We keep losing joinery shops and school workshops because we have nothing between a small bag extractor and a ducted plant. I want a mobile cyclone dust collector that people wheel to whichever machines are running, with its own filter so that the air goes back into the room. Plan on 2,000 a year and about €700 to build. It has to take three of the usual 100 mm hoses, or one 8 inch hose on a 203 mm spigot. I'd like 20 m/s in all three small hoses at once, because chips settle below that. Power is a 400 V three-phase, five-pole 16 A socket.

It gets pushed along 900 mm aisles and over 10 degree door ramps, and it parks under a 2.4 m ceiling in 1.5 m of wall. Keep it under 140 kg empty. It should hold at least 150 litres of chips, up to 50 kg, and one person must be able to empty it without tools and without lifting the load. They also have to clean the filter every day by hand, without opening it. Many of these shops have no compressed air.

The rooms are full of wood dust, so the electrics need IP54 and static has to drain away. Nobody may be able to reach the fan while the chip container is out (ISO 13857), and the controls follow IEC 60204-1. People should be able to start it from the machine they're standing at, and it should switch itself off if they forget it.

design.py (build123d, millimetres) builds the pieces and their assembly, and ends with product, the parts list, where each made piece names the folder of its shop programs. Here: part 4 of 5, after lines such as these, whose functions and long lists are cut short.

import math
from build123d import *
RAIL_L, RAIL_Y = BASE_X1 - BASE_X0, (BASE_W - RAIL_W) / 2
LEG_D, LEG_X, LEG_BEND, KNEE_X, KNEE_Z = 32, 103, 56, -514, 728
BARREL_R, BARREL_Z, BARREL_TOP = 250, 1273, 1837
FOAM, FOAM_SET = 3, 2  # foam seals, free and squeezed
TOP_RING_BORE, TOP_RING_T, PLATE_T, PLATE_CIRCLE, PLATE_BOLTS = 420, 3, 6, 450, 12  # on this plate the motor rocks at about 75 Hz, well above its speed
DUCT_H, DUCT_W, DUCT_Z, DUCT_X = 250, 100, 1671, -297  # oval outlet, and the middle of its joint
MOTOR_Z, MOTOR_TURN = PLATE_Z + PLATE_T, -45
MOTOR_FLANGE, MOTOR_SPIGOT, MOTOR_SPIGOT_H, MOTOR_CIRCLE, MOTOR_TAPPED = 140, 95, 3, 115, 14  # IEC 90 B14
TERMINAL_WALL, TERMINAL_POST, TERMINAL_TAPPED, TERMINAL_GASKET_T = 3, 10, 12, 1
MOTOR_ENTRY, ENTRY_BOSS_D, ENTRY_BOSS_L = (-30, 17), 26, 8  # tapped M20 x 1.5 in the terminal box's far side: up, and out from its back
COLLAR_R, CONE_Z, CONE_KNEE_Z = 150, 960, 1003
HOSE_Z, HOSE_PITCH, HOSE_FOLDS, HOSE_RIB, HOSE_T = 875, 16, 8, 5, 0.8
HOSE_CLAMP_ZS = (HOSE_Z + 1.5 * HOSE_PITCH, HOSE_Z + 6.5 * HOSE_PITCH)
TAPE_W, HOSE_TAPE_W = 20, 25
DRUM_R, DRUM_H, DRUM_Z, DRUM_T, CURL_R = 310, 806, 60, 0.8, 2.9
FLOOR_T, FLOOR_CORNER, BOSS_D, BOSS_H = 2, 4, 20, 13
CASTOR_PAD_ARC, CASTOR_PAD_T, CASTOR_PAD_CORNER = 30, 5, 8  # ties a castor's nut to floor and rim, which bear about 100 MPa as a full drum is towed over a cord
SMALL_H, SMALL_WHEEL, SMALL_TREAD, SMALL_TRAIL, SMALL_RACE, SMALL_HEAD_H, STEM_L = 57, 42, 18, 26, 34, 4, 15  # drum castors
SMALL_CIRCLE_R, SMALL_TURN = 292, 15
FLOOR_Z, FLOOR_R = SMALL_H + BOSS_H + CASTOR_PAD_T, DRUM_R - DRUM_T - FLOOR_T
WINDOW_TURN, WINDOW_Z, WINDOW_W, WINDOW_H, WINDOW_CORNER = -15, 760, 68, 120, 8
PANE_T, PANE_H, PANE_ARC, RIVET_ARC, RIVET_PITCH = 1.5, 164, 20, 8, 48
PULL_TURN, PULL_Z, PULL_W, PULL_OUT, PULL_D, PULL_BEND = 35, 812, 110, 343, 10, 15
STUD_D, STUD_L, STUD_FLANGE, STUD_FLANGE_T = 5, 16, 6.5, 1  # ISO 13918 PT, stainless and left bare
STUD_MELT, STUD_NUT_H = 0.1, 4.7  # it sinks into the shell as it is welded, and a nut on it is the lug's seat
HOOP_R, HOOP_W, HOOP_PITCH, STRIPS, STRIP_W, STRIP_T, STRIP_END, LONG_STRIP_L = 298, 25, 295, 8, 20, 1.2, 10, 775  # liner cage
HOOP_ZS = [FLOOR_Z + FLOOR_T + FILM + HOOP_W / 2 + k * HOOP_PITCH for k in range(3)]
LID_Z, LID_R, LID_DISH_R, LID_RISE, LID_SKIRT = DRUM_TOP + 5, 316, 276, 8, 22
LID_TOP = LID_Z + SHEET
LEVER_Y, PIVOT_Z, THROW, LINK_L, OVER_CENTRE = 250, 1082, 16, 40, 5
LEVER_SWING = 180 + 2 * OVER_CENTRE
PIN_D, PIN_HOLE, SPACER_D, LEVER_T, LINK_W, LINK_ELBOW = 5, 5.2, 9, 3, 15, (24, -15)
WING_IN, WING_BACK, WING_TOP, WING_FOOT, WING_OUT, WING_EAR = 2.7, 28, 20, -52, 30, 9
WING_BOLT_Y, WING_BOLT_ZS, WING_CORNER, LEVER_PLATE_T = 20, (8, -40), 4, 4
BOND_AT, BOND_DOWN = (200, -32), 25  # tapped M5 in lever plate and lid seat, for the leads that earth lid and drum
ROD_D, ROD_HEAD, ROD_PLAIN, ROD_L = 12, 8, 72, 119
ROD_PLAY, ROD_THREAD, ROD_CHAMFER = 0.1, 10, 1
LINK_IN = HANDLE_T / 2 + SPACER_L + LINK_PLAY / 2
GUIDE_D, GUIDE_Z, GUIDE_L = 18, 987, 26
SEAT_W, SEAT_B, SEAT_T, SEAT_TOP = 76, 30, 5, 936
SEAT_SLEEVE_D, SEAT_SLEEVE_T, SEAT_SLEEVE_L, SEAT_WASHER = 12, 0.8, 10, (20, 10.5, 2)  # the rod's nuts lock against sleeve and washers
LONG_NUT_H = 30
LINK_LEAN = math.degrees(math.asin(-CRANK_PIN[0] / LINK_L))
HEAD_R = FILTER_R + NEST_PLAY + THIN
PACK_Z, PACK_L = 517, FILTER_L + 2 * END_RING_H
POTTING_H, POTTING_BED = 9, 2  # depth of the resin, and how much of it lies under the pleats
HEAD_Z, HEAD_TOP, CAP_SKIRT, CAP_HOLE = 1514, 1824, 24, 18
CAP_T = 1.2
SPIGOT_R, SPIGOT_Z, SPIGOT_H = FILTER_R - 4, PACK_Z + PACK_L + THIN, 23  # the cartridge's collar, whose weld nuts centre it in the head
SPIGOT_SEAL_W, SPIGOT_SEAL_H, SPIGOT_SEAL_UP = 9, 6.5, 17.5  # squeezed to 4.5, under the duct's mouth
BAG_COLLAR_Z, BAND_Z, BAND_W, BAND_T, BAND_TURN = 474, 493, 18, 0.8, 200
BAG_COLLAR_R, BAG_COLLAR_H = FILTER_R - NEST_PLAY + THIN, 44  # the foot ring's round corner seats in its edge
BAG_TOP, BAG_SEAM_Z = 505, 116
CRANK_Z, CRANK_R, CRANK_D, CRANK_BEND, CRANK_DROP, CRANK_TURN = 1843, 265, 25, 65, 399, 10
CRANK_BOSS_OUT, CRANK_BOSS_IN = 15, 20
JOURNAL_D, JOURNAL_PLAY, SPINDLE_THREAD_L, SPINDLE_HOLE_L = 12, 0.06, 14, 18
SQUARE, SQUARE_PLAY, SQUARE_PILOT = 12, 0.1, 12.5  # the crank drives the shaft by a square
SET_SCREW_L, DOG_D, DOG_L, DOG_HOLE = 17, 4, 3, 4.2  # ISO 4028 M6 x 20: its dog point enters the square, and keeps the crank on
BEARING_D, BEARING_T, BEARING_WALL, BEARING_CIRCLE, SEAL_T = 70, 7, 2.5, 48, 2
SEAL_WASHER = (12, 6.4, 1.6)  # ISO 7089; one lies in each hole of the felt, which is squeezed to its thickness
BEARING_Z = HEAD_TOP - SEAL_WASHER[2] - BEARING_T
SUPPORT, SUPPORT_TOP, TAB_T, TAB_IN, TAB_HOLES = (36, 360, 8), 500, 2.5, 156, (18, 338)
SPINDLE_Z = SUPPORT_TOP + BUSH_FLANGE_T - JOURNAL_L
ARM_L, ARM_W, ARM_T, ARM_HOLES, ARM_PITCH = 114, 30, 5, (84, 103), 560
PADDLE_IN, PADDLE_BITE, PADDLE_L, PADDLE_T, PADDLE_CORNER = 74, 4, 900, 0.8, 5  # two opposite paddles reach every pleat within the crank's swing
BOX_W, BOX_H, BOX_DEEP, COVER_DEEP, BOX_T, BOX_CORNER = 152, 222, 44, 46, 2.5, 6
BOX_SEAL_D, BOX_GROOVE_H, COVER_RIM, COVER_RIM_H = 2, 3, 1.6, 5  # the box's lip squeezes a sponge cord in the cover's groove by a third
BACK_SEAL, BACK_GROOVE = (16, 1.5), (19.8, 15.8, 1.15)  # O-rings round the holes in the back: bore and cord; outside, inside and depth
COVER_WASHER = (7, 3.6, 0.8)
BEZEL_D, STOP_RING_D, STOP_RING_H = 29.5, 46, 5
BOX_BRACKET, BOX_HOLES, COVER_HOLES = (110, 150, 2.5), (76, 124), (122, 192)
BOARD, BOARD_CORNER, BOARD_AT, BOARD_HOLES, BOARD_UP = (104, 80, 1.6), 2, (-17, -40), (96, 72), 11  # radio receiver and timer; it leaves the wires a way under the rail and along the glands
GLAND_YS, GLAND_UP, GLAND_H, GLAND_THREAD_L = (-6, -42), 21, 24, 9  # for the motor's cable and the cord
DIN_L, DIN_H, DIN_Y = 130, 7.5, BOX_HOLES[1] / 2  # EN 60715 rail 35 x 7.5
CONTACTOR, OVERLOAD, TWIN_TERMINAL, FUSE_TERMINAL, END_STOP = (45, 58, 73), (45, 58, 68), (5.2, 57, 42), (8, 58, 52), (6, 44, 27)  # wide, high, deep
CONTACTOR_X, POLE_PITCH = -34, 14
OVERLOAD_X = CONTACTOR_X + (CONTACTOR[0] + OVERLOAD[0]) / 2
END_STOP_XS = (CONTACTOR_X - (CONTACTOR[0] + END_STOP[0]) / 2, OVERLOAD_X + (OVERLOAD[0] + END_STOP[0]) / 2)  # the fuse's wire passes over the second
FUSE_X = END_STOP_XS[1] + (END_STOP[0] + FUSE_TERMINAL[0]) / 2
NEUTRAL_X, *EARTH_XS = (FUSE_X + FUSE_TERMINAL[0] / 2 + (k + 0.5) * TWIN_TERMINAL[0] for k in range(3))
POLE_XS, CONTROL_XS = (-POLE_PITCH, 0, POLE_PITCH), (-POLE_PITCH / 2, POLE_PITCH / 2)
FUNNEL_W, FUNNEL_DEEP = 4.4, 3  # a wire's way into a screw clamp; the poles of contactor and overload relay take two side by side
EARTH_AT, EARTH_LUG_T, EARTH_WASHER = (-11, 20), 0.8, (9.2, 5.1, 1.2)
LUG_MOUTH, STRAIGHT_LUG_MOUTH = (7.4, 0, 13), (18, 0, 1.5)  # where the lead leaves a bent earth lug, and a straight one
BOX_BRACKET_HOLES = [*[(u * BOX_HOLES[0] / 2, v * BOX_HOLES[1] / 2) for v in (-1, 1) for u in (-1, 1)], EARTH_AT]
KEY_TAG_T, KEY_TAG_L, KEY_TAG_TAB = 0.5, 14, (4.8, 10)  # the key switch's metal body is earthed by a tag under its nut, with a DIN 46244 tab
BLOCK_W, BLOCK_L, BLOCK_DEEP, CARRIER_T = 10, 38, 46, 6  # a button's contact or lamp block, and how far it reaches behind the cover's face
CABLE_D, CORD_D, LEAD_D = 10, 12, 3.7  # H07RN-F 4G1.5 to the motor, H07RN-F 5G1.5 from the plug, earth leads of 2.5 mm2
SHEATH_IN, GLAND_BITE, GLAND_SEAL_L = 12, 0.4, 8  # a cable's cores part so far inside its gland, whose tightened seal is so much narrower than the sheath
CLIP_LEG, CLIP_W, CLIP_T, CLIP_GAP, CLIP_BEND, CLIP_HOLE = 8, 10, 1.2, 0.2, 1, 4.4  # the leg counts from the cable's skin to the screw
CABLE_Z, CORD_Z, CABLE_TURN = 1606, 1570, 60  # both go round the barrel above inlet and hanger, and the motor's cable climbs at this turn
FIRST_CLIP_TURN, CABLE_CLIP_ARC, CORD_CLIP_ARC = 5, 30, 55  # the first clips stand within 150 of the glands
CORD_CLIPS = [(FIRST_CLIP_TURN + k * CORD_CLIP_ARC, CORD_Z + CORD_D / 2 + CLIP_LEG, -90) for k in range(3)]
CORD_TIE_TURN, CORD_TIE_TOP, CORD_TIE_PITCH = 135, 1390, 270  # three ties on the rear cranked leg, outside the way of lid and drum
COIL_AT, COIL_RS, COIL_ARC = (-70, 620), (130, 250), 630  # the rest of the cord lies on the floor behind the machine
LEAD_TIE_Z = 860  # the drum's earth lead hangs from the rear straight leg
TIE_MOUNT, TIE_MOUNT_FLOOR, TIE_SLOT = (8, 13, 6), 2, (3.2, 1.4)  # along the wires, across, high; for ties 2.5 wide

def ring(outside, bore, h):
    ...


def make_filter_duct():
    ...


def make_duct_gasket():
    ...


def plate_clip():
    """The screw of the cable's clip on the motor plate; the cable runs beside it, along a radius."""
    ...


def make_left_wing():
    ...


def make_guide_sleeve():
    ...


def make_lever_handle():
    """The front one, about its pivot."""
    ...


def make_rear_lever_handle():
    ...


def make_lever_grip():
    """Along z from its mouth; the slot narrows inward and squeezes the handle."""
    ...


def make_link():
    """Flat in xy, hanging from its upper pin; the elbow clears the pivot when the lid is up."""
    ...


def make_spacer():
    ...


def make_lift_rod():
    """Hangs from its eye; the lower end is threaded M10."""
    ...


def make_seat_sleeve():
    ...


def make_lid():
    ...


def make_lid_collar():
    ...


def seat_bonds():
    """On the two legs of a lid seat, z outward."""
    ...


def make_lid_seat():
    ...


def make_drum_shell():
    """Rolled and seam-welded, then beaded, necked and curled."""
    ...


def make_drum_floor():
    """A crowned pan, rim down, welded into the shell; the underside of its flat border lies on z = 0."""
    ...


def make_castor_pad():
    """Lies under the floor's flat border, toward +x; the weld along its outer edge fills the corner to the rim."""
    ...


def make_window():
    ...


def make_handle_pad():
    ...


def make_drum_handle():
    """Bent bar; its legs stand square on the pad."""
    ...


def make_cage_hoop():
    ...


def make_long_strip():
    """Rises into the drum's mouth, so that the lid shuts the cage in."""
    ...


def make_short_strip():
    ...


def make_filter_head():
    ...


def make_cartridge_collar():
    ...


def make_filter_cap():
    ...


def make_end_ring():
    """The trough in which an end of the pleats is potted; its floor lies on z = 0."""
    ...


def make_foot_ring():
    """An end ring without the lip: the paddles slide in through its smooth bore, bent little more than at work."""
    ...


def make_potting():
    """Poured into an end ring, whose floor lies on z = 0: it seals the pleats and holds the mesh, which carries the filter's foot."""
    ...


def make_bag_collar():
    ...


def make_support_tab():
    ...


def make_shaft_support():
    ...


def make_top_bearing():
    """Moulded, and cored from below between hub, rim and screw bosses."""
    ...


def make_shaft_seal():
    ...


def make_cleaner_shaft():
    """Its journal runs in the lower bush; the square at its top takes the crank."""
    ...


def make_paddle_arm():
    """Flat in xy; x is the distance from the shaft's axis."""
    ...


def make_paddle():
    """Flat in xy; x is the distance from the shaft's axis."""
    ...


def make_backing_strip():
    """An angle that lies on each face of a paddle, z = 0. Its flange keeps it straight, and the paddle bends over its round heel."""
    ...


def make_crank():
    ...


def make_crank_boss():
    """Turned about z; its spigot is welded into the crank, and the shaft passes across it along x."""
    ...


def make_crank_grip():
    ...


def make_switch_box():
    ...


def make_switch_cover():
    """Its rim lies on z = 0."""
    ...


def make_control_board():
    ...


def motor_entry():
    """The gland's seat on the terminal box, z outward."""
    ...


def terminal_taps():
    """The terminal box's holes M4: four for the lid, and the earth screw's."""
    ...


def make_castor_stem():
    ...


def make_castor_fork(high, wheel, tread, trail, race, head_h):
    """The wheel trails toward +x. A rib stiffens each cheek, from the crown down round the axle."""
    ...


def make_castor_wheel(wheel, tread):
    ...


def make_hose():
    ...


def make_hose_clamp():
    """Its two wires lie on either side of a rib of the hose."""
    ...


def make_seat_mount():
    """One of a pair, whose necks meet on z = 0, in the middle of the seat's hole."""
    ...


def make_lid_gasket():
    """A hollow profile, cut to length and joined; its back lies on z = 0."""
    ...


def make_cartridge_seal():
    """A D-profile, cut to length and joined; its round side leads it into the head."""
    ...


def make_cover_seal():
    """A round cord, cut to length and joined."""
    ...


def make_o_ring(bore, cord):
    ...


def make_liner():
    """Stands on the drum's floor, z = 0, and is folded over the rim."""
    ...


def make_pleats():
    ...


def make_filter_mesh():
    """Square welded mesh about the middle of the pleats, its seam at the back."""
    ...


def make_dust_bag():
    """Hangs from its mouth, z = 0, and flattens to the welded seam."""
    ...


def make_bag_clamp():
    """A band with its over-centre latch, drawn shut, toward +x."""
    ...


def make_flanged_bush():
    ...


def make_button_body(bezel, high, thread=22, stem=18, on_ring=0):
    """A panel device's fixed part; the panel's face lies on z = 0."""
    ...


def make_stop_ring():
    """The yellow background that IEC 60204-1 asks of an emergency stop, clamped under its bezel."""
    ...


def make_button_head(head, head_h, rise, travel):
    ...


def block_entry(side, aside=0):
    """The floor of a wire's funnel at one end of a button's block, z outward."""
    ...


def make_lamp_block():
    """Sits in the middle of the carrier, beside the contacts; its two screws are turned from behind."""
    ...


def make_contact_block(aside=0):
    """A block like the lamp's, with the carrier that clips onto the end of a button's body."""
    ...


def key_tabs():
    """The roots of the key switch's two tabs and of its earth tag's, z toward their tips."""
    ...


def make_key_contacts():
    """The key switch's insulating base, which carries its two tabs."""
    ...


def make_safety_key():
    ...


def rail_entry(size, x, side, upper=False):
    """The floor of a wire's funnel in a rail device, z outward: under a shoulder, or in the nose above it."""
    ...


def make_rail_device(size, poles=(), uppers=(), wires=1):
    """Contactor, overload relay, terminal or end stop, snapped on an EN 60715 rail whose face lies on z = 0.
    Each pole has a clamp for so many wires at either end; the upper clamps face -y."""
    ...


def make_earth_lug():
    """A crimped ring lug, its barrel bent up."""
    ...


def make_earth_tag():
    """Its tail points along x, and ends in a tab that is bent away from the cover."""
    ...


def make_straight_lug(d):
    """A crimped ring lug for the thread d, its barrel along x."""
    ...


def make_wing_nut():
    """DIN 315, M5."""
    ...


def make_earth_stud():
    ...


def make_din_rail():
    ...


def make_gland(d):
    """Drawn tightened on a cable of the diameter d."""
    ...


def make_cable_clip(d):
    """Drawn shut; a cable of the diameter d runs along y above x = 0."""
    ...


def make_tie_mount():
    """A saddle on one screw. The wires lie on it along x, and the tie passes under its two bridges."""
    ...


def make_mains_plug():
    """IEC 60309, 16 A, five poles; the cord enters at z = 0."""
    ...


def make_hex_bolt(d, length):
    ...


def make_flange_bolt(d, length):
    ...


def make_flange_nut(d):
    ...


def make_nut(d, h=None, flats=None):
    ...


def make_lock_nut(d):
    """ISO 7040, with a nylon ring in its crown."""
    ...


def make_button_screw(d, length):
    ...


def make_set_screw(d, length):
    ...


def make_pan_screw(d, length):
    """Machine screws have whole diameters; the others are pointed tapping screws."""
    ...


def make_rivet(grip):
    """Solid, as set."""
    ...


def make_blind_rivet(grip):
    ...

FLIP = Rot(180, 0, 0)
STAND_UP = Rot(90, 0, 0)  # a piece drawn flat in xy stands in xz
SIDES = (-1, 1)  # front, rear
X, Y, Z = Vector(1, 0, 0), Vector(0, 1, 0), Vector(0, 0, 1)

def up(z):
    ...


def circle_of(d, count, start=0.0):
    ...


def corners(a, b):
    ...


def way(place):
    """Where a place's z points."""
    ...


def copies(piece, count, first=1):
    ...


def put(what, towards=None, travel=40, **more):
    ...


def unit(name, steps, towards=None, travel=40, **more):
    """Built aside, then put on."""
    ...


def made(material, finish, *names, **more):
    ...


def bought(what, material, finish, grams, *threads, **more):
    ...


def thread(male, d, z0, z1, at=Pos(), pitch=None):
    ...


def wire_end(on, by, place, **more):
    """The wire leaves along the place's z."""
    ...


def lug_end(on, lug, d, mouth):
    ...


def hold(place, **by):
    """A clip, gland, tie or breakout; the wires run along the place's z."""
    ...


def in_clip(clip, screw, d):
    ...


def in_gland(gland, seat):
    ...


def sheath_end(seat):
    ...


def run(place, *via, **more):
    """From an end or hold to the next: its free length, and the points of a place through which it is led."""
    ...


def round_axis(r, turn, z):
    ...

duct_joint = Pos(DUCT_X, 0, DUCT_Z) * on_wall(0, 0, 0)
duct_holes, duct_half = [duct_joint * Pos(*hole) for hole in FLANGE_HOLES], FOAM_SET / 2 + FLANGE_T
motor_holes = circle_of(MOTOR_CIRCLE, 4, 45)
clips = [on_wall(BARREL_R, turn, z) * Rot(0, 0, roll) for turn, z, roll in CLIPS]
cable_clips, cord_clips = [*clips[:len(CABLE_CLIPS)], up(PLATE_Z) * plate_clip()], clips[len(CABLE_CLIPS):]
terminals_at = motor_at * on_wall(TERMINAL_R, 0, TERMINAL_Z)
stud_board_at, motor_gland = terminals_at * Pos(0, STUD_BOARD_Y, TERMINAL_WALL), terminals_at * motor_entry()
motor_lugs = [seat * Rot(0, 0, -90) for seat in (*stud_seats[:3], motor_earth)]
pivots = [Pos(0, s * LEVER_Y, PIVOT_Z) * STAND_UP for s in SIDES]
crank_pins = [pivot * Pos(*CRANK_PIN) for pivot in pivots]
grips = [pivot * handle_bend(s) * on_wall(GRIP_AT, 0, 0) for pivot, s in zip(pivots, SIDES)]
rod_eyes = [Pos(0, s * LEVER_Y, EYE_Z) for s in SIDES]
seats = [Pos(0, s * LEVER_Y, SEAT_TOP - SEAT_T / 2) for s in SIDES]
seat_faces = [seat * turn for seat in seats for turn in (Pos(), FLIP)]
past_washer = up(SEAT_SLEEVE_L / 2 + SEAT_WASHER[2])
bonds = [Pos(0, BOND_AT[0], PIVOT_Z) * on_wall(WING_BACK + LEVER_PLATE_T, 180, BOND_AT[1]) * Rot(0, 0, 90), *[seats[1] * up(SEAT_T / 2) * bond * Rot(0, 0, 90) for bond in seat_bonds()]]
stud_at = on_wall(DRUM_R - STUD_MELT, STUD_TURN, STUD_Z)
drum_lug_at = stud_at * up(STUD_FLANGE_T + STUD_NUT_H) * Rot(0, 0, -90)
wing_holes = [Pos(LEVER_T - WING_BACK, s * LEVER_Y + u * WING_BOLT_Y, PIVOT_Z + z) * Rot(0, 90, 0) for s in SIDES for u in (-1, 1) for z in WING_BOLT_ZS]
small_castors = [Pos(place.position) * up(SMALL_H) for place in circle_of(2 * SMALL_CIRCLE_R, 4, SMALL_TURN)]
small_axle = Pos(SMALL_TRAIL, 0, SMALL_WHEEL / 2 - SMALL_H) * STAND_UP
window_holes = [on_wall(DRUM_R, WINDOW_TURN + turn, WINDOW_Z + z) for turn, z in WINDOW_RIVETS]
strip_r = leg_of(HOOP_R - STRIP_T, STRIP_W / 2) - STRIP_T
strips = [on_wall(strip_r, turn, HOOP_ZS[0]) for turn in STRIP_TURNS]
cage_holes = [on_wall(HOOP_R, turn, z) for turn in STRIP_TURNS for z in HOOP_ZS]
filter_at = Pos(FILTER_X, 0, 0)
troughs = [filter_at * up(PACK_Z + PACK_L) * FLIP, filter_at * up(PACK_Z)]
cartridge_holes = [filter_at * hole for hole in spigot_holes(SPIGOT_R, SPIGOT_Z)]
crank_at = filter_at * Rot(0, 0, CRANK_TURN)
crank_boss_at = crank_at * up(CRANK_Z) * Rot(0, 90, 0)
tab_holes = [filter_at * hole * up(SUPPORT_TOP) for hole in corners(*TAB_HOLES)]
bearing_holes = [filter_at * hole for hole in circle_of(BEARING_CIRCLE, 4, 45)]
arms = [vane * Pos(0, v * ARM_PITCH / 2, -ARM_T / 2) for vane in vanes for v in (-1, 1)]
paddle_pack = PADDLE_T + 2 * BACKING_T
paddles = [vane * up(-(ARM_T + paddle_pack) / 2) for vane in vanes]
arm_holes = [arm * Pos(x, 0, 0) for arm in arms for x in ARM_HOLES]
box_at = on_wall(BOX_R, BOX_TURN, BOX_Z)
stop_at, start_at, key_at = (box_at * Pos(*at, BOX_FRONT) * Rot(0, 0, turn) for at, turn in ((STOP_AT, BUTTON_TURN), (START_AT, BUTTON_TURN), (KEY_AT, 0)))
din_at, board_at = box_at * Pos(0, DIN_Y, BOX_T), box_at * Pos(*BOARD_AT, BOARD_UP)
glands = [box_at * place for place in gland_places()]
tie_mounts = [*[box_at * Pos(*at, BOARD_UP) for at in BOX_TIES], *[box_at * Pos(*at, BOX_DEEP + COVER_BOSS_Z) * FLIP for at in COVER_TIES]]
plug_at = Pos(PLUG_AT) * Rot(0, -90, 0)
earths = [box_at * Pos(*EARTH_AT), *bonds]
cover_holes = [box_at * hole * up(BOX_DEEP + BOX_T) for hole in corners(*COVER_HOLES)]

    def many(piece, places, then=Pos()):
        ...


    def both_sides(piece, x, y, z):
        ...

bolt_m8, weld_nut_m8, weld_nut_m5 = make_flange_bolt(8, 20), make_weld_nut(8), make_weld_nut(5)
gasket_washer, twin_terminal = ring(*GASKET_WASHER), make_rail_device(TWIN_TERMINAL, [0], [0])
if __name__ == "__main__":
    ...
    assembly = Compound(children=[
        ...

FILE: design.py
        *both_sides(make_left_wing(), 0, LEVER_Y, PIVOT_Z),  # Left wing
        *both_sides(make_guide_sleeve(), 0, LEVER_Y, GUIDE_Z),  # Guide sleeve
        *many(make_button_screw(6, 16), wing_holes),  # Wing screw
        *many(make_lock_nut(6), wing_holes, up(-LEVER_T - LEVER_PLATE_T) * FLIP),  # Lever nut
        *many(make_rivet(2 * (WING_IN + LEVER_T)), pivots, up(WING_IN + LEVER_T)),  # Pivot rivet
        pivots[0] * make_lever_handle(),  # Lever handle-1
        pivots[1] * make_rear_lever_handle(),  # Rear lever handle-1
        *many(make_lever_grip(), grips),  # Lever grip
        *many(make_link(), [pin * up(u * (LINK_IN + LEVER_T / 2)) for pin in crank_pins for u in (1, -1)], Rot(0, 0, LINK_LEAN)),  # Link
        *many(make_spacer(), [pin * turn for pin in crank_pins for turn in (FLIP, Pos())], up(-LINK_IN)),  # Spacer
        *many(make_rivet(2 * (LINK_IN + LEVER_T)), [place for pin, eye in zip(crank_pins, rod_eyes) for place in (pin, eye * STAND_UP)], up(LINK_IN + LEVER_T)),  # Link rivet
        *many(make_lift_rod(), rod_eyes),  # Lift rod
        *many(make_nut(10, 5), seats, past_washer),  # Rod lock nut
        *many(make_nut(10, LONG_NUT_H, 17), seats, FLIP * past_washer),  # Adjusting nut
        *many(ring(*SEAT_WASHER), seat_faces, up(SEAT_SLEEVE_L / 2)),  # Seat washer
        *many(make_seat_sleeve(), seats, up(-SEAT_SLEEVE_L / 2)),  # Seat sleeve
        *many(make_seat_mount(), seat_faces),  # Seat mount
        up(LID_Z) * make_lid(),  # Lid-1
        up(LID_TOP) * make_lid_collar(),  # Lid collar-1
        *many(make_lid_seat(), seats, up(SEAT_T / 2)),  # Lid seat
        up(LID_Z + LID_RISE) * make_lid_gasket(),  # Lid gasket-1
        *many(ring(2 * (COLLAR_R + FOAM), 2 * COLLAR_R, HOSE_TAPE_W), [up(z - HOSE_TAPE_W / 2) for z in HOSE_CLAMP_ZS]),  # Hose tape
        up(HOSE_Z) * make_hose(),  # Hose-1
        *many(make_hose_clamp(), [up(z) for z in HOSE_CLAMP_ZS], Rot(0, 0, 135)),  # Hose clamp

        up(DRUM_Z) * Rot(0, 0, WINDOW_TURN) * make_drum_shell(),  # Drum shell-1
        up(FLOOR_Z) * make_drum_floor(),  # Drum floor-1
        up(PULL_Z) * Rot(0, 0, PULL_TURN) * make_handle_pad(),  # Handle pad-1
        up(PULL_Z) * Rot(0, 0, PULL_TURN) * make_drum_handle(),  # Drum handle-1
        stud_at * make_earth_stud(),  # Earth stud-1
        stud_at * up(STUD_FLANGE_T) * make_nut(STUD_D, STUD_NUT_H),  # Stud nut-1
        drum_lug_at * make_straight_lug(STUD_D),  # Drum lug-1
        drum_lug_at * up(EARTH_LUG_T) * ring(*EARTH_WASHER),  # Stud washer-1
        drum_lug_at * up(EARTH_LUG_T + EARTH_WASHER[2]) * Rot(0, 0, 90) * make_wing_nut(),  # Wing nut-1
        up(WINDOW_Z) * Rot(0, 0, WINDOW_TURN) * make_window(),  # Window-1
        *many(make_blind_rivet(DRUM_T + PANE_T), window_holes),  # Window rivet
        *many(make_castor_pad(), circle_of(0, 4, SMALL_TURN), up(FLOOR_Z - CASTOR_PAD_T)),  # Castor pad
        *many(ring(BOSS_D, 10, BOSS_H), small_castors),  # Castor nut
        *many(make_castor_stem(), small_castors),  # Drum castor head
        *many(make_castor_fork(SMALL_H, SMALL_WHEEL, SMALL_TREAD, SMALL_TRAIL, SMALL_RACE, SMALL_HEAD_H), small_castors),  # Drum castor fork
        *many(make_castor_wheel(SMALL_WHEEL, SMALL_TREAD), small_castors, small_axle),  # Drum castor wheel
        up(FLOOR_Z + FLOOR_T) * make_liner(),  # Liner-1
        *many(make_cage_hoop(), [up(z) for z in HOOP_ZS]),  # Cage hoop
        *many(make_long_strip(), strips[::2]),  # Long strip
        *many(make_short_strip(), strips[1::2]),  # Short strip
        *many(make_pan_screw(3, 12), cage_holes),  # Cage screw
        *many(make_nut(3), cage_holes, up(strip_r - HOOP_R) * FLIP),  # Cage nut

        duct_joint * up(FOAM_SET / 2 - FOAM) * make_duct_gasket(),  # Duct gasket-1
        *many(gasket_washer, duct_holes, up(-FOAM_SET / 2)),  # Gasket washer
        *many(bolt_m8, duct_holes, FLIP * up(duct_half)),  # Duct bolt
        *many(make_flange_nut(8), duct_holes, up(duct_half)),  # Duct nut
        filter_at * up(DUCT_Z) * make_filter_duct(),  # Filter duct-1

        filter_at * up(HEAD_Z) * make_filter_head(),  # Filter head-1
        filter_at * up(HEAD_TOP) * make_filter_cap(),  # Filter cap-1
        troughs[0] * make_end_ring(),  # End ring-1
        troughs[1] * make_foot_ring(),  # Foot ring-1
        *many(make_potting(), troughs),  # Potting
        filter_at * up(PACK_Z + POTTING_BED) * make_pleats(),  # Pleats-1
        filter_at * up(PACK_Z + PACK_L / 2) * make_filter_mesh(),  # Filter mesh-1
        filter_at * up(BAG_COLLAR_Z) * make_bag_collar(),  # Bag collar-1
        *many(make_support_tab(), [filter_at * turn for turn in circle_of(0, 2, 180)], up(SUPPORT_TOP)),  # Support tab
        filter_at * up(SUPPORT_TOP - SUPPORT[2]) * make_shaft_support(),  # Shaft support-1
        *many(weld_nut_m5, tab_holes, up(TAB_T)),  # Weld nut M5
        filter_at * up(SPIGOT_Z) * make_cartridge_collar(),  # Cartridge collar-1
        *many(weld_nut_m5, cartridge_holes),  # Weld nut M5
        filter_at * up(SPIGOT_Z + SPIGOT_SEAL_UP) * make_cartridge_seal(),  # Cartridge seal-1
        *many(make_button_screw(5, 10), cartridge_holes, up(HEAD_R - SPIGOT_R)),  # Cartridge screw
        *many(make_pan_screw(5, 16), tab_holes, up(-SUPPORT[2]) * FLIP),  # Support screw
        filter_at * up(SUPPORT_TOP) * make_flanged_bush(),  # Lower bush-1
        filter_at * up(HEAD_TOP - SEAL_T) * make_shaft_seal(),  # Shaft seal-1
        *many(ring(*SEAL_WASHER), bearing_holes, up(BEARING_Z + BEARING_T)),  # Seal washer
        filter_at * up(BEARING_Z) * make_top_bearing(),  # Top bearing-1
        *many(make_button_screw(5, 20), bearing_holes, up(HEAD_TOP + CAP_T)),  # Bearing screw
        *many(make_lock_nut(5), bearing_holes, up(BEARING_Z) * FLIP),  # Bearing nut
        crank_at * up(SPINDLE_Z) * make_cleaner_shaft(),  # Cleaner shaft-1
        filter_at * up(SPINDLE_Z) * FLIP * ring(18, 6.4, 1.6),  # Shaft washer-1
        filter_at * up(SPINDLE_Z) * FLIP * up(1.6) * make_flange_bolt(6, 12),  # Shaft bolt-1
        *many(make_paddle_arm(), arms),  # Paddle arm
        *many(make_paddle(), paddles),  # Paddle
        *many(make_backing_strip(), [paddle * turn for paddle in paddles for turn in (Pos(), FLIP)], up(PADDLE_T / 2)),  # Backing strip
        *many(make_hex_bolt(6, 20), arm_holes, FLIP * up(paddle_pack)),  # Paddle bolt
        *many(make_lock_nut(6), arm_holes, up(ARM_T)),  # Paddle nut
        crank_at * up(CRANK_Z) * make_crank(),  # Crank-1
        crank_boss_at * make_crank_boss(),  # Crank boss-1
        crank_boss_at * up((SQUARE - SQUARE_PLAY) / 2 + SET_SCREW_L) * make_set_screw(6, SET_SCREW_L),  # Crank set screw-1
        crank_boss_at * up(CRANK_BOSS_OUT) * make_nut(6, 3),  # Crank lock nut-1
        crank_at * Pos(-CRANK_R, 0, CRANK_Z - CRANK_DROP) * FLIP * make_crank_grip(),  # Crank grip-1
        filter_at * up(BAND_Z - TAPE_W / 2) * ring(2 * (BAG_COLLAR_R + FOAM), 2 * BAG_COLLAR_R, TAPE_W),  # Bag tape-1
        filter_at * up(BAG_TOP) * make_dust_bag(),  # Dust bag-1
        filter_at * up(BAND_Z) * Rot(0, 0, BAND_TURN) * make_bag_clamp(),  # Bag clamp-1

        box_at * make_switch_box(),  # Switch box-1
        *many(make_o_ring(*BACK_SEAL), [box_at * Pos(*hole, BACK_GROOVE[2] / 2) for hole in BOX_BRACKET_HOLES]),  # Box O-ring
        *many(make_pan_screw(5, 12), [box_at * hole * up(BOX_T + (k > 1)) for k, hole in enumerate(corners(*BOX_HOLES))]),  # Box screw
        din_at * make_din_rail(),  # Mounting rail-1
        din_at * Pos(CONTACTOR_X, 0, DIN_H) * make_rail_device(CONTACTOR, POLE_XS, CONTROL_XS, 2),  # Contactor-1
        din_at * Pos(OVERLOAD_X, 0, DIN_H) * make_rail_device(OVERLOAD, POLE_XS, CONTROL_XS, 2),  # Overload relay-1
        din_at * Pos(NEUTRAL_X, 0, DIN_H) * twin_terminal,  # Rail terminal-1
        *many(twin_terminal, [din_at * Pos(x, 0, DIN_H) for x in EARTH_XS]),  # Earth terminal
        din_at * Pos(FUSE_X, 0, DIN_H) * make_rail_device(FUSE_TERMINAL, [0]),  # Fuse terminal-1
        *many(make_rail_device(END_STOP), [din_at * Pos(x, 0, DIN_H) for x in END_STOP_XS]),  # Rail end stop
        *many(make_tie_mount(), tie_mounts),  # Tie mount
        *many(make_pan_screw(2.9, 9.5), tie_mounts, up(TIE_MOUNT_FLOOR)),  # Tie mount screw
        *many(make_earth_lug(), earths),  # Earth lug
        *many(ring(*EARTH_WASHER), earths, up(EARTH_LUG_T)),  # Earth washer
        *many(make_pan_screw(5, 10), earths, up(EARTH_LUG_T + EARTH_WASHER[2])),  # Earth screw
        board_at * make_control_board(),  # Control board-1
        *many(make_pan_screw(2.9, 9.5), [board_at * hole for hole in corners(*BOARD_HOLES)], up(BOARD[2])),  # Board screw
        *many(make_gland(CABLE_D), [glands[0], motor_gland]),  # Cable gland
        glands[1] * make_gland(CORD_D),  # Cord gland-1
        *many(make_nut(20, 5, 24), glands, up(-BOX_T) * FLIP),  # Gland nut
        box_at * up(BOX_DEEP) * make_switch_cover(),  # Switch cover-1
        box_at * up(BOX_DEEP + BOX_GROOVE_H - BOX_SEAL_D / 2) * make_cover_seal(),  # Cover seal-1
        *many(ring(*COVER_WASHER), cover_holes),  # Cover washer
        *many(make_pan_screw(3.5, 13), cover_holes, up(COVER_WASHER[2])),  # Cover screw
        stop_at * make_stop_ring(),  # Stop ring-1
        stop_at * make_button_body(BEZEL_D, 14, on_ring=STOP_RING_H),  # Stop body-1
        stop_at * make_button_head(42, 12, 37, 5),  # Stop button-1
        stop_at * up(-BOX_T) * FLIP * ring(29, 22, 6),  # Stop nut-1
        stop_at * make_contact_block(),  # Stop contacts-1
        start_at * make_button_body(BEZEL_D, 8),  # Start body-1
        start_at * make_button_head(24, 5, 17, 4),  # Start button-1
        start_at * up(-BOX_T) * FLIP * ring(29, 22, 6),  # Start nut-1
        start_at * make_contact_block(-BLOCK_W),  # Start contacts-1
        start_at * make_lamp_block(),  # Start lamp-1
        key_at * make_button_body(16, 2, 12, 9),  # Key switch-1
        key_at * make_key_contacts(),  # Key contacts-1
        key_at * make_safety_key(),  # Safety key-1
        key_at * up(-BOX_T - KEY_TAG_T) * make_earth_tag(),  # Earth tag-1
        key_at * up(-BOX_T - KEY_TAG_T) * FLIP * make_nut(12, 3, 15),  # Key switch nut-1
        *many(make_cable_clip(CABLE_D), cable_clips, Pos(CABLE_D / 2 + CLIP_LEG, 0) * Rot(0, 0, 180)),  # Cable clip
        *many(make_cable_clip(CORD_D), cord_clips, Pos(CORD_D / 2 + CLIP_LEG, 0) * Rot(0, 0, 180)),  # Cord clip
        *many(make_pan_screw(4.2, 9.5), clips, up(2 * CLIP_T + CLIP_GAP)),  # Clip screw
        cable_clips[-1] * up(2 * CLIP_T + CLIP_GAP) * make_pan_screw(4, 8),  # Plate clip screw-1
        plug_at * make_mains_plug(),  # Mains plug-1
    ])

    WHITE, BLACK, ZINC = "#f0efe9 paint", "#2b2b2c paint", "zinc steel"
    MOTOR = "IEC induction motor 90L B14, 2.2 kW, 2800 rpm, 230/400 V, IP55, 198 over the fins"
    CASTOR = "swivel castor, top plate 94 x 70, 63 x 25 rubber, 60 kg"
    SMALL_CASTOR = "swivel castor 42 x 18, antistatic tread, stem M10 x 15, 40 kg"
    STOP = "emergency stop button 22 mm, 42 mm head, twist release, 1 NC, IP65"
    START = "illuminated push button 22 mm, momentary, raised, 1 NO 3 A, LED block 12 V 15 mA, IP65"
    KEY = "key switch 12 mm, 250 V 1 A, tabs 2.8, IP65"
    ELEMENT = "pleated filter element 370 x 975, spunbond polyester 4.2 m2, with wire mesh"
    LEVERS, HANDLES, OUT = ("front", "rear"), ("Lever handle-1", "Rear lever handle-1"), way(box_at)
    DRUM_BOND = ["Stud nut-1", "Drum lug-1", "Stud washer-1", "Wing nut-1"]
    ON_RAIL = ["Rail end stop-1", "Contactor-1", "Overload relay-1", "Rail end stop-2", "Fuse terminal-1", "Rail terminal-1", *copies("Earth terminal", 2)]
    LID_UP = {f"{side} lever": LEVER_SWING for side in LEVERS}

    def lever_steps(k):
        """One toggle lever, riveted up and bolted to its plate. The rivets are set orbitally, so that their shanks stay free."""
        return [
            *unit(f"lever {k}", [
                put(f"Guide sleeve-{k}"), put([f"Right wing-{k}", f"Left wing-{k}"], -X), put(f"Lift rod-{k}", -Z, 60),
                put(HANDLES[k - 1], X), put(f"Pivot rivet-{k}", -Y), put(f"Spacer-{2 * k - 1}", -Y), put(f"Spacer-{2 * k}", Y),
                put(f"Link-{2 * k - 1}", -Y), put(f"Link-{2 * k}", Y), put(copies("Link rivet", 2, 2 * k - 1), -Y),
                put(f"Lever grip-{k}", way(grips[k - 1]), 70), put(f"Rod lock nut-{k}", -Z)], path=[36 * Z, 220 * X]),
            put(copies("Wing screw", 4, 4 * k - 3), X, 60), put(copies("Lever nut", 4, 4 * k - 3), -X),
            *[put(piece, path=[-23 * Z, -40 * SIDES[k - 1] * Y, 20 * Z, 300 * X]) for piece in (f"Seat washer-{2 * k}", f"Adjusting nut-{k}")]]

    # Wiring. The contactor stands with its line side (1, 3, 5, A1, A2) down, so that its links to the overload relay don't cross.
    PHASES, MOTOR_AMPS, CONTROL_AMPS, BUTTON_AMPS, LAMP_AMPS = {1: "brown", 2: "black", 3: "grey"}, 5, 0.1, 0.002, 0.015
    POWER, EARTH, CONTROL, NEUTRAL, LEAD = "1.5 mm2 black", "1.5 mm2 green-yellow", "0.75 mm2 red flex", "0.75 mm2 blue flex", "2.5 mm2 green-yellow flex"
    BENT_MOUTH, STRAIGHT_MOUTH, ALONG_X = Pos(LUG_MOUTH), Pos(STRAIGHT_LUG_MOUTH) * Rot(0, 90, 0), Rot(0, 90, 0)
    IN_GLAND = (GLAND_H + GLAND_THREAD_L) / 2 + SHEATH_IN
    COVER_READY = "Start lamp-1"  # the cover's last piece: its looms are then connected and tied, before it is shut

    def on_rail(device, size, at, x=0, side=-1, upper=False):
        return wire_end(device, "ferrule", din_at * Pos(at, 0, DIN_H) * rail_entry(size, x, side, upper))

    def on_contactor(x, **where):
        return on_rail("Contactor-1", CONTACTOR, CONTACTOR_X, x, **where)

    def on_overload(x, **where):
        return on_rail("Overload relay-1", OVERLOAD, OVERLOAD_X, x, **where)

    def on_fuse(side):
        return on_rail("Fuse terminal-1", FUSE_TERMINAL, FUSE_X, side=side)

    def on_neutral(upper=False):
        return on_rail("Rail terminal-1", TWIN_TERMINAL, NEUTRAL_X, upper=upper)

    def on_earth(k, upper=False):
        return on_rail(f"Earth terminal-{k}", TWIN_TERMINAL, EARTH_XS[k - 1], upper=upper)

    def on_board(ref):
        return {"board": "Control board-1", "ref": ref, "out": OUT}

    def on_mount(k, bundle, **more):
        return hold(tie_mounts[k - 1] * up(TIE_MOUNT[2] + bundle / 2) * ALONG_X, tie=f"Tie mount-{k}", **more)

    def in_cover(on, by, place):
        return wire_end(on, by, place, after=COVER_READY)

    def on_leg(leg, x, turn, z, d):
        return hold(Pos(x, RAIL_Y) * Pos(round_axis((LEG_D + d) / 2, turn, z)), tie=leg)

    def on_barrel(turn, z, d):
        return round_axis(BARREL_R + CLIP_T + d / 2, turn, z)

    def in_box(*via, **more):
        return run(box_at, *via, dressed=True, **more)

    def in_motor(*via):
        return run(terminals_at, "motor sheath", *via, dressed=True)

    starter_links = {
        "name": "Starter links", "after": "Earth terminal-2",
        "ends": {**{f"K1_{2 * k}": on_contactor(POLE_XS[-k], side=1) for k in PHASES}, **{f"F2_{2 * k - 1}": on_overload(POLE_XS[k - 1], side=1) for k in PHASES}},
        "runs": [in_box("K1_2", 27, (-11.5, 101.5, 49), "F2_1"),
                 in_box("K1_4", 61, (-28, 102, 43), (-11.5, 102, 38), (5, 102, 41), "F2_3"),
                 in_box("K1_6", 99, (-44, 102, 41), (-28, 102, 30), (5, 102, 29), (21, 102, 38), "F2_5")],
        "wires": [[f"T{k}", f"K1_{2 * k}.1", f"F2_{2 * k - 1}.1", POWER, MOTOR_AMPS] for k in PHASES]}

    # The tap ahead of the fuse is as thick as the cord, and lies beside its core in the contactor's clamp for two
    control_wires = {
        "name": "Control wires", "after": "Earth screw-1",
        "ends": {"K1_1b": on_contactor(POLE_PITCH + FUNNEL_W / 2), "F1_1": on_fuse(-1), "N_2": on_neutral(upper=True), "PE1_2": on_earth(1, upper=True),
                 "housing": lug_end("Box bracket-1", "Earth lug-1", 5, earths[0] * BENT_MOUTH), "J1": on_board("J1"), "F2_96": on_overload(CONTROL_XS[0], upper=True)},
        "holds": {"tie": on_mount(1, 5.8)},
        "runs": [in_box("F1_1", 40, (40, 22.5, 33), (31, 23, 23), "tie"),
                 in_box("N_2", 59, (50, 32, 46), (42, 25, 45), (32, 25, 32), "tie"),
                 in_box("PE1_2", 66, (55, 30, 46), (46, 19, 40), (34, 19.5, 25), "tie"),
                 in_box("tie", 27, (3, 21, 21), "housing"),
                 in_box("tie", 63, (-6, 27, 22), (-16, 23, 30), (-18, 22, 42), "K1_1b"),
                 in_box("tie", 69, (0, 22, 28), (-5, 10, 38), (-4, -3, 44), "J1"),
                 in_box("J1", 77, (-5, -5, 52), (0, 20, 66), "F2_96")],
        "wires": [["L1", "K1_1b.1", "F1_1.1", POWER, CONTROL_AMPS], ["N>AC_N", "N_2.1", "J1.2", NEUTRAL, CONTROL_AMPS],
                  ["AC_L", "F2_96.1", "J1.1", CONTROL, CONTROL_AMPS], ["PE", "PE1_2.1", "housing.1", EARTH]]}

    coil_wires = {
        "name": "Coil wires", "after": "Plate clip screw-1",
        "ends": {"J2": on_board("J2"), "K1_A1": on_contactor(CONTROL_XS[1], upper=True), "K1_A2": on_contactor(CONTROL_XS[0], upper=True)},
        "holds": {"fork": hold(box_at * Pos(-37, 18, 68) * STAND_UP)},
        "runs": [in_box("J2", 57, (-43, -6, 56), "fork", cover="twisted"), in_box("fork", 28, "K1_A1"), in_box("fork", 26, "K1_A2")],
        "wires": [["AC_COIL", "J2.2", "K1_A1.1", CONTROL, CONTROL_AMPS], ["AC_N", "J2.1", "K1_A2.1", NEUTRAL, CONTROL_AMPS]]}

    # The cover has a loom for 230 V and one for 12 V. Each has its own sleeve, and a loop between two ties by which the open cover hangs under the box.
    stop_loom = {
        "name": "Stop loom", "after": "Earth terminal-2",
        "ends": {"F1_2": on_fuse(1), "F2_95": on_overload(CONTROL_XS[1], upper=True), "PE2_2": on_earth(2, upper=True),
                 **{f"S1_{k + 1}": in_cover("Key contacts-1", "spade 2.8", key_at * key_tabs()[k]) for k in range(2)}, "S1_PE": in_cover("Earth tag-1", "spade 4.8", key_at * key_tabs()[2]),
                 "S2_11": in_cover("Stop contacts-1", "ferrule", stop_at * block_entry(1)), "S2_12": in_cover("Stop contacts-1", "ferrule", stop_at * block_entry(-1))},
        "holds": {"pair": hold(box_at * Pos(END_STOP_XS[1], 34, 32)), "fork": hold(box_at * Pos(50, 2, 7) * STAND_UP),
                  "box tie": on_mount(3, 5.4), "cover tie": on_mount(5, 5.4, after=COVER_READY)},
        "runs": [in_box("F1_2", 91, (41, 101, 46), (END_STOP_XS[1], 92, 54), (END_STOP_XS[1], 46, 48), "pair"),
                 in_box("F2_95", 52, (26, 31, 66), (END_STOP_XS[1], 32, 52), "pair"),
                 in_box("pair", 52, (38, 30, 12), (46, 15, 7), "fork"),
                 in_box("PE2_2", 73, (63, 33, 45), (68, 27, 34), (66, 23, 14), (55, 14, 7), "fork"),
                 in_box("fork", 114, (50, -40, 7), (50, -75, 9), (45, -94, 17), "box tie", cover="sleeve"),
                 run(box_at, "box tie", 160, (-22, -98, 20), (-48, -95, 45), (-22, -96, 70), "cover tie", cover="sleeve"),
                 in_box("cover tie", 76, (18, -86, 62), (8, -72, 48), (-10, -65, 46), "S1_1"),
                 in_box("cover tie", 64, (20, -84, 68), (12, -68, 62), (2, -62, 62), "S1_PE"),
                 in_box("cover tie", 95, (40, -86, 64), (64, -68, 54), (68, -56, 52), "S2_12"),
                 in_box("S1_2", 44, (-11, -55, 46), (4, -49, 50), "S2_11")],
        "wires": [["FUSED", "F1_2.1", "S1_1.1", CONTROL, CONTROL_AMPS], ["KEYED", "S1_2.1", "S2_11.1", CONTROL, CONTROL_AMPS],
                  ["READY", "S2_12.1", "F2_95.1", CONTROL, CONTROL_AMPS], ["PE", "PE2_2.1", "S1_PE.1", "0.75 mm2 green-yellow flex"]]}

    start_loom = {
        "name": "Start loom", "after": "Earth screw-1",
        "ends": {"J3": on_board("J3"), **{name: in_cover(block, "ferrule", start_at * block_entry(side, aside)) for name, block, side, aside in (
            ("S3_13", "Start contacts-1", -1, -BLOCK_W), ("S3_14", "Start contacts-1", 1, -BLOCK_W), ("S3_X1", "Start lamp-1", -1, 0), ("S3_X2", "Start lamp-1", 1, 0))}},
        "holds": {"box tie": on_mount(4, 4.7), "cover tie": on_mount(6, 4.7, after=COVER_READY), "fork": hold(box_at * Pos(54, -14, 62) * ALONG_X)},
        "runs": [in_box("J3", 70, (18, -64, 44), (31, -73, 39), (28, -86, 24), "box tie", cover="grey sleeve"),
                 run(box_at, "box tie", 165, (-22, -85, 26), (-48, -70, 50), (-52, -42, 64), (-30, -27, 70), "cover tie", cover="grey sleeve"),
                 in_box("cover tie", 46, (6, -16, 62), (11, -3, 54), "S3_14"),
                 in_box("cover tie", 55, (5, -14, 68), (9, 5, 56), "S3_X2"),
                 in_box("cover tie", 65, (25, -17, 64), "fork", cover="twisted"),
                 in_box("fork", 28, (67, -8, 56), "S3_13"),
                 in_box("fork", 39, (68, -6, 62), (68, 4, 56), "S3_X1")],
        "wires": [["BUTTON", "J3.1", "S3_14.1", "0.5 mm2 white flex", BUTTON_AMPS], ["+12V", "J3.2", "S3_13.1", "0.5 mm2 violet flex", BUTTON_AMPS],
                  ["+12V", "J3.3", "S3_X1.1", "0.5 mm2 violet flex", LAMP_AMPS], ["LAMP", "J3.4", "S3_X2.1", "0.5 mm2 pink flex", LAMP_AMPS]]}

    # The glands anchor both cables, and each earth core has the most slack, so that it pulls out last. The ties on the leg take a tug on the cord.
    cord_cores = [*[(f"L{k}", colour, f"K1_{2 * k - 1}", MOTOR_AMPS) for k, colour in PHASES.items()], ("N", "blue", "N_1", CONTROL_AMPS), ("PE", "green-yellow", "PE1_1", 0)]
    coil = [Vector(*COIL_AT) + round_axis(COIL_RS[0] + (COIL_RS[1] - COIL_RS[0]) * turn / COIL_ARC, 180 - turn, CORD_D / 2) for turn in range(0, COIL_ARC + 1, 45)]
    mains_cord = {
        "name": "Mains cord", "after": "Mains plug-1",
        "ends": {"plug": wire_end("Mains plug-1", "lead", plug_at * FLIP), "sheath": sheath_end(glands[1]), "N_1": on_neutral(), "PE1_1": on_earth(1),
                 "K1_1": on_contactor(POLE_PITCH - FUNNEL_W / 2), "K1_3": on_contactor(0), "K1_5": on_contactor(-POLE_PITCH)},
        "holds": {"gland": in_gland("Cord gland-1", glands[1]), **{f"clip {k}": in_clip(f"Cord clip-{k}", clip, CORD_D) for k, clip in enumerate(cord_clips, 1)},
                  **{f"leg tie {k + 1}": on_leg("Cranked leg-2", -LEG_X, CORD_TIE_TURN, CORD_TIE_TOP - k * CORD_TIE_PITCH, CORD_D) for k in range(3)}, "tie": on_mount(2, 6.8)},
        "runs": [["sheath", IN_GLAND, "gland", 154, "clip 1", *[stop for k in (1, 2) for stop in (248, on_barrel(CORD_CLIPS[k][0] - CORD_CLIP_ARC / 2, CORD_Z, CORD_D), f"clip {k + 1}")],
                  300, (-168, 228, 1545), (-165, 295, 1490), (-125, 355, 1440), "leg tie 1", CORD_TIE_PITCH + 1, "leg tie 2", CORD_TIE_PITCH + 1, "leg tie 3",
                  3300, (-130, 400, 560), (-150, 465, 230), (-175, 545, 50), *coil, "plug"],
                 in_box("sheath", 90, (44, -37, 20), (41, -22, 17), (40, -6, 16), (33, 6, 17), (18, 8, 19), "tie", cover="sleeve"),  # along the board's edge
                 in_box("tie", 53, (-15, 11, 25), (-22, 20, 42), "K1_1"),
                 in_box("tie", 64, (-25, 9, 23), (-34, 19, 41), "K1_3"),
                 in_box("tie", 78, (-38, 8, 21), (-48, 19, 40), "K1_5"),
                 in_box("sheath", 84, (45, -38, 27), (44, -26, 33), (49, -4, 36), "N_1"),
                 in_box("sheath", 176, (44, -49, 21), (42, -72, 24), (49, -85, 29), (64, -78, 35), (63, -45, 38), (56, -6, 37), "PE1_1")],
        "cables": [{"kind": "5x1.5 rubber cable H07RN-F", "d": CORD_D, "from": "plug", "to": "sheath", "cores": [[net, net, net, colour, amps] for net, colour, _, amps in cord_cores]}],
        "wires": [[net, f"sheath.{net}", f"{to}.1", f"1.5 mm2 {colour}", amps] for net, colour, to, amps in cord_cores]}

    motor_cores = [*[(net, PHASES[k], f"F2_{2 * k}", f"M1_{net}1", MOTOR_AMPS) for k, net in enumerate("UVW", 1)], ("PE", "green-yellow", "PE2_1", "M1_PE", 0)]

    motor_cable = {
        "name": "Motor cable", "after": "Cable gland-2",
        "ends": {**{f"F2_{2 * k}": on_overload(POLE_XS[k - 1]) for k in PHASES}, "PE2_1": on_earth(2), "box sheath": sheath_end(glands[0]), "motor sheath": sheath_end(motor_gland),
                 **{core[3]: lug_end(on, f"Motor lug-{k}", 4, lug * STRAIGHT_MOUTH)
                    for k, (core, on, lug) in enumerate(zip(motor_cores, [*copies("Motor terminal stud", 3), "Motor terminal box-1"], motor_lugs), 1)}},
        "holds": {"box gland": in_gland("Cable gland-1", glands[0]), "motor gland": in_gland("Cable gland-2", motor_gland),
                  **{f"clip {k}": in_clip(f"Cable clip-{k}", clip, CABLE_D) for k, clip in enumerate(cable_clips, 1)}},
        "runs": [["box sheath", IN_GLAND, "box gland", 154, "clip 1", 135, "clip 2", 197, on_barrel(53, CABLE_Z + 40, CABLE_D), "clip 3",
                  230, round_axis(273, CABLE_TURN, MOTOR_Z - 15), round_axis(240, CABLE_TURN, MOTOR_Z + 22), "clip 4",  # it bows clear of the plate's rim
                  260, round_axis(124, 50, MOTOR_Z + 35), round_axis(130, 28, MOTOR_Z + 95), round_axis(142, 5, MOTOR_Z + 117), "motor gland", IN_GLAND, "motor sheath"],
                 in_box("box sheath", 81, (38, -4, 27), (10, 9, 32), (-2, 21, 43), "F2_2"),
                 in_box("box sheath", 68, (39, 0, 27), (21, 11, 34), (12, 22, 44), "F2_4"),
                 in_box("box sheath", 58, (41, 3, 27), (32, 13, 35), (26, 22, 44), "F2_6"),
                 in_box("box sheath", 49, (46, 3, 20), (56, 15, 25), "PE2_1"),
                 in_motor(56, (-6, -30, 19), (-17, -19, 20), "M1_U1"),
                 in_motor(38, (3, -24, 19), "M1_V1"),
                 in_motor(30, (12.5, -21.5, 19), "M1_W1"),
                 in_motor(77, (2, -38, 17), (-20, -43, 17), (-31, -28, 17), "M1_PE")],
        "cables": [{"kind": "4x1.5 rubber cable H07RN-F", "d": CABLE_D, "from": "box sheath", "to": "motor sheath", "cores": [[net, net, net, colour, amps] for net, colour, *_, amps in motor_cores]}],
        "wires": [[net, f"{sheath}.{net}", f"{to}.1", f"1.5 mm2 {colour}", amps] for net, colour, *ends, amps in motor_cores for sheath, to in zip(("box sheath", "motor sheath"), ends)]}

    # It bows out on the side away from the lever's handle, and takes up the lid's lift and tilt
    lid_lead = {
        "name": "Lid earth lead", "after": "Earth screw-4",
        "ends": {"cone": lug_end("Lever plate-2", "Earth lug-2", 5, bonds[0] * BENT_MOUTH), "lid": lug_end("Lid seat-2", "Earth lug-3", 5, bonds[1] * BENT_MOUTH)},
        "runs": [["cone", 210, (-100, 225, 990), "lid"]], "wires": [["PE", "cone.1", "lid.1", LEAD]]}

    # It is tied to the leg, so that it keeps out of the lid's seal, and hangs in a loop that lets the drum roll right out
    drum_lead = {
        "name": "Drum earth lead", "after": "Wing nut-1",
        "ends": {"lid": lug_end("Lid seat-2", "Earth lug-4", 5, bonds[2] * BENT_MOUTH), "drum": lug_end("Earth stud-1", "Drum lug-1", STUD_D, drum_lug_at * STRAIGHT_MOUTH)},
        "holds": {"leg tie": on_leg("Straight leg-2", LEG_X, 0, LEAD_TIE_Z, LEAD_D)},
        "runs": [["lid", 200, (100, 272, 930), (120, 330, 925), "leg tie", 1000, (122, 350, 330), (145, 320, 265), (165, 285, 330), "drum"]], "wires": [["PE", "lid.1", "drum.1", LEAD]]}

    product = {
        "name": "Cyclone dust collector",
        "yearly": 2000,
        "pieces": {
            **made("mild steel S235", WHITE, "Rail", "Cross member", "Foot bar", "Straight leg", "Cranked leg", "Head plate", "Brace", "Brace pad",
                   "Top ring", "Duct flange", "Hanger", "Box bracket", "Lever gusset", "Drum stop", "Support tab", "Shaft support", "Paddle arm"),
            **made("steel DC01", WHITE, "Barrel", "Divider", "Inlet", "Outlet duct", "Vortex flange", "Vortex taper", "Vortex tube", "Impeller guard", "Cone", "Cone collar",
                   "Filter duct", "Filter head", "Filter cap", "End ring", "Foot ring", "Cartridge collar", "Bag collar"),
            **made("structural steel S355", WHITE, "Cleaner shaft", threads=[thread(False, 6, 0, SPINDLE_THREAD_L)]),
            **made("mild steel S235", WHITE, "Motor plate", threads=[thread(False, 4, 0, -PLATE_T, plate_clip())]),
            **made("mild steel S235", BLACK, "Crank boss", threads=[thread(False, 6, CRANK_BOSS_OUT, SQUARE_PILOT / 2)]),
            **made("mild steel S235", WHITE, "Lever plate", threads=[thread(False, 5, LEVER_PLATE_T / 2, -LEVER_PLATE_T / 2, Pos(*BOND_AT))]),
            **made("mild steel S235", BLACK, "Lid seat", threads=[thread(False, 5, 0, -SEAT_T, bond) for bond in seat_bonds()]),
            **made("mild steel S235", BLACK, "Hub", "Backplate", "Impeller vane", "Clamp lug", "Clamp spacer", "Castor pad", "Handle pad", "Drum handle", "Crank"),
            **made("steel DC01", BLACK, "Shroud", "Clamp ring", "Lid", "Lid collar", "Drum shell", "Drum floor"),
            **made("mild steel S235", ZINC, "Impeller washer", "Right wing", "Left wing", "Guide sleeve", "Link", "Seat sleeve"),
            **made("structural steel S355", ZINC, "Lever handle", "Rear lever handle"),
            **made("free-cutting steel 11SMnPb30", ZINC, "Lift rod", threads=[thread(True, ROD_THREAD, -ROD_PLAIN - 3, -ROD_L)]),
            **made("free-cutting steel 11SMnPb30", ZINC, "Spacer"),
            **made("galvanised steel DX51D", ZINC, "Cage hoop", "Long strip", "Short strip", "Backing strip"),
            **made("ABS", "#e4e3de plastic", "Adaptor sleeve", "Adaptor branch"),
            **made("ABS V0", "#323234 plastic", "Switch box", "Switch cover"),
            **made("PP", "#f0efe9 plastic", "Side cap"),
            **made("PP", "black plastic", "Paddle", flexible=True),
            **made("PC", "clear", "Window"),
            **made("acetal (POM)", "white plastic", "Top bearing"),
            **made("TPE", "#c8283a plastic", "Lever grip"),
            **made("TPE", "black plastic", "Crank grip"),
            **made("rubber EPDM", "black rubber", "Port cap"),
            **made("felt", "dark grey", "Shaft seal"),
            **made("foam", "dark grey", "Plate gasket", "Cone gasket", "Duct gasket"),
            **made("cast polyurethane", "#d8d2bd plastic", "Potting"),
            **made("FR4", "green", "Control board"),
            "Motor housing": bought(MOTOR, "aluminium", "aluminium", 13200, *[thread(False, 8, 0, MOTOR_TAPPED, hole) for hole in motor_holes]),
            "Motor cowl": bought(MOTOR, "mild steel", BLACK, 600),
            "Motor rating plate": bought(MOTOR, "aluminium", "aluminium", 5),
            "Motor terminal box": bought(MOTOR, "aluminium", BLACK, 190, thread(False, 20, 0, -ENTRY_BOSS_L, motor_entry(), 1.5), *[thread(False, 4, 0, -TERMINAL_TAPPED, tap) for tap in terminal_taps()]),
            "Motor terminal lid": bought(MOTOR, "aluminium", BLACK, 105),
            "Terminal lid gasket": bought(MOTOR, "rubber NBR", "black rubber", 2),
            "Terminal lid screw": bought(MOTOR, ZINC, ZINC, 3, thread(True, 4, 0, -25)),
            "Motor terminal board": bought(MOTOR, "BMC", "light grey plastic", 30),
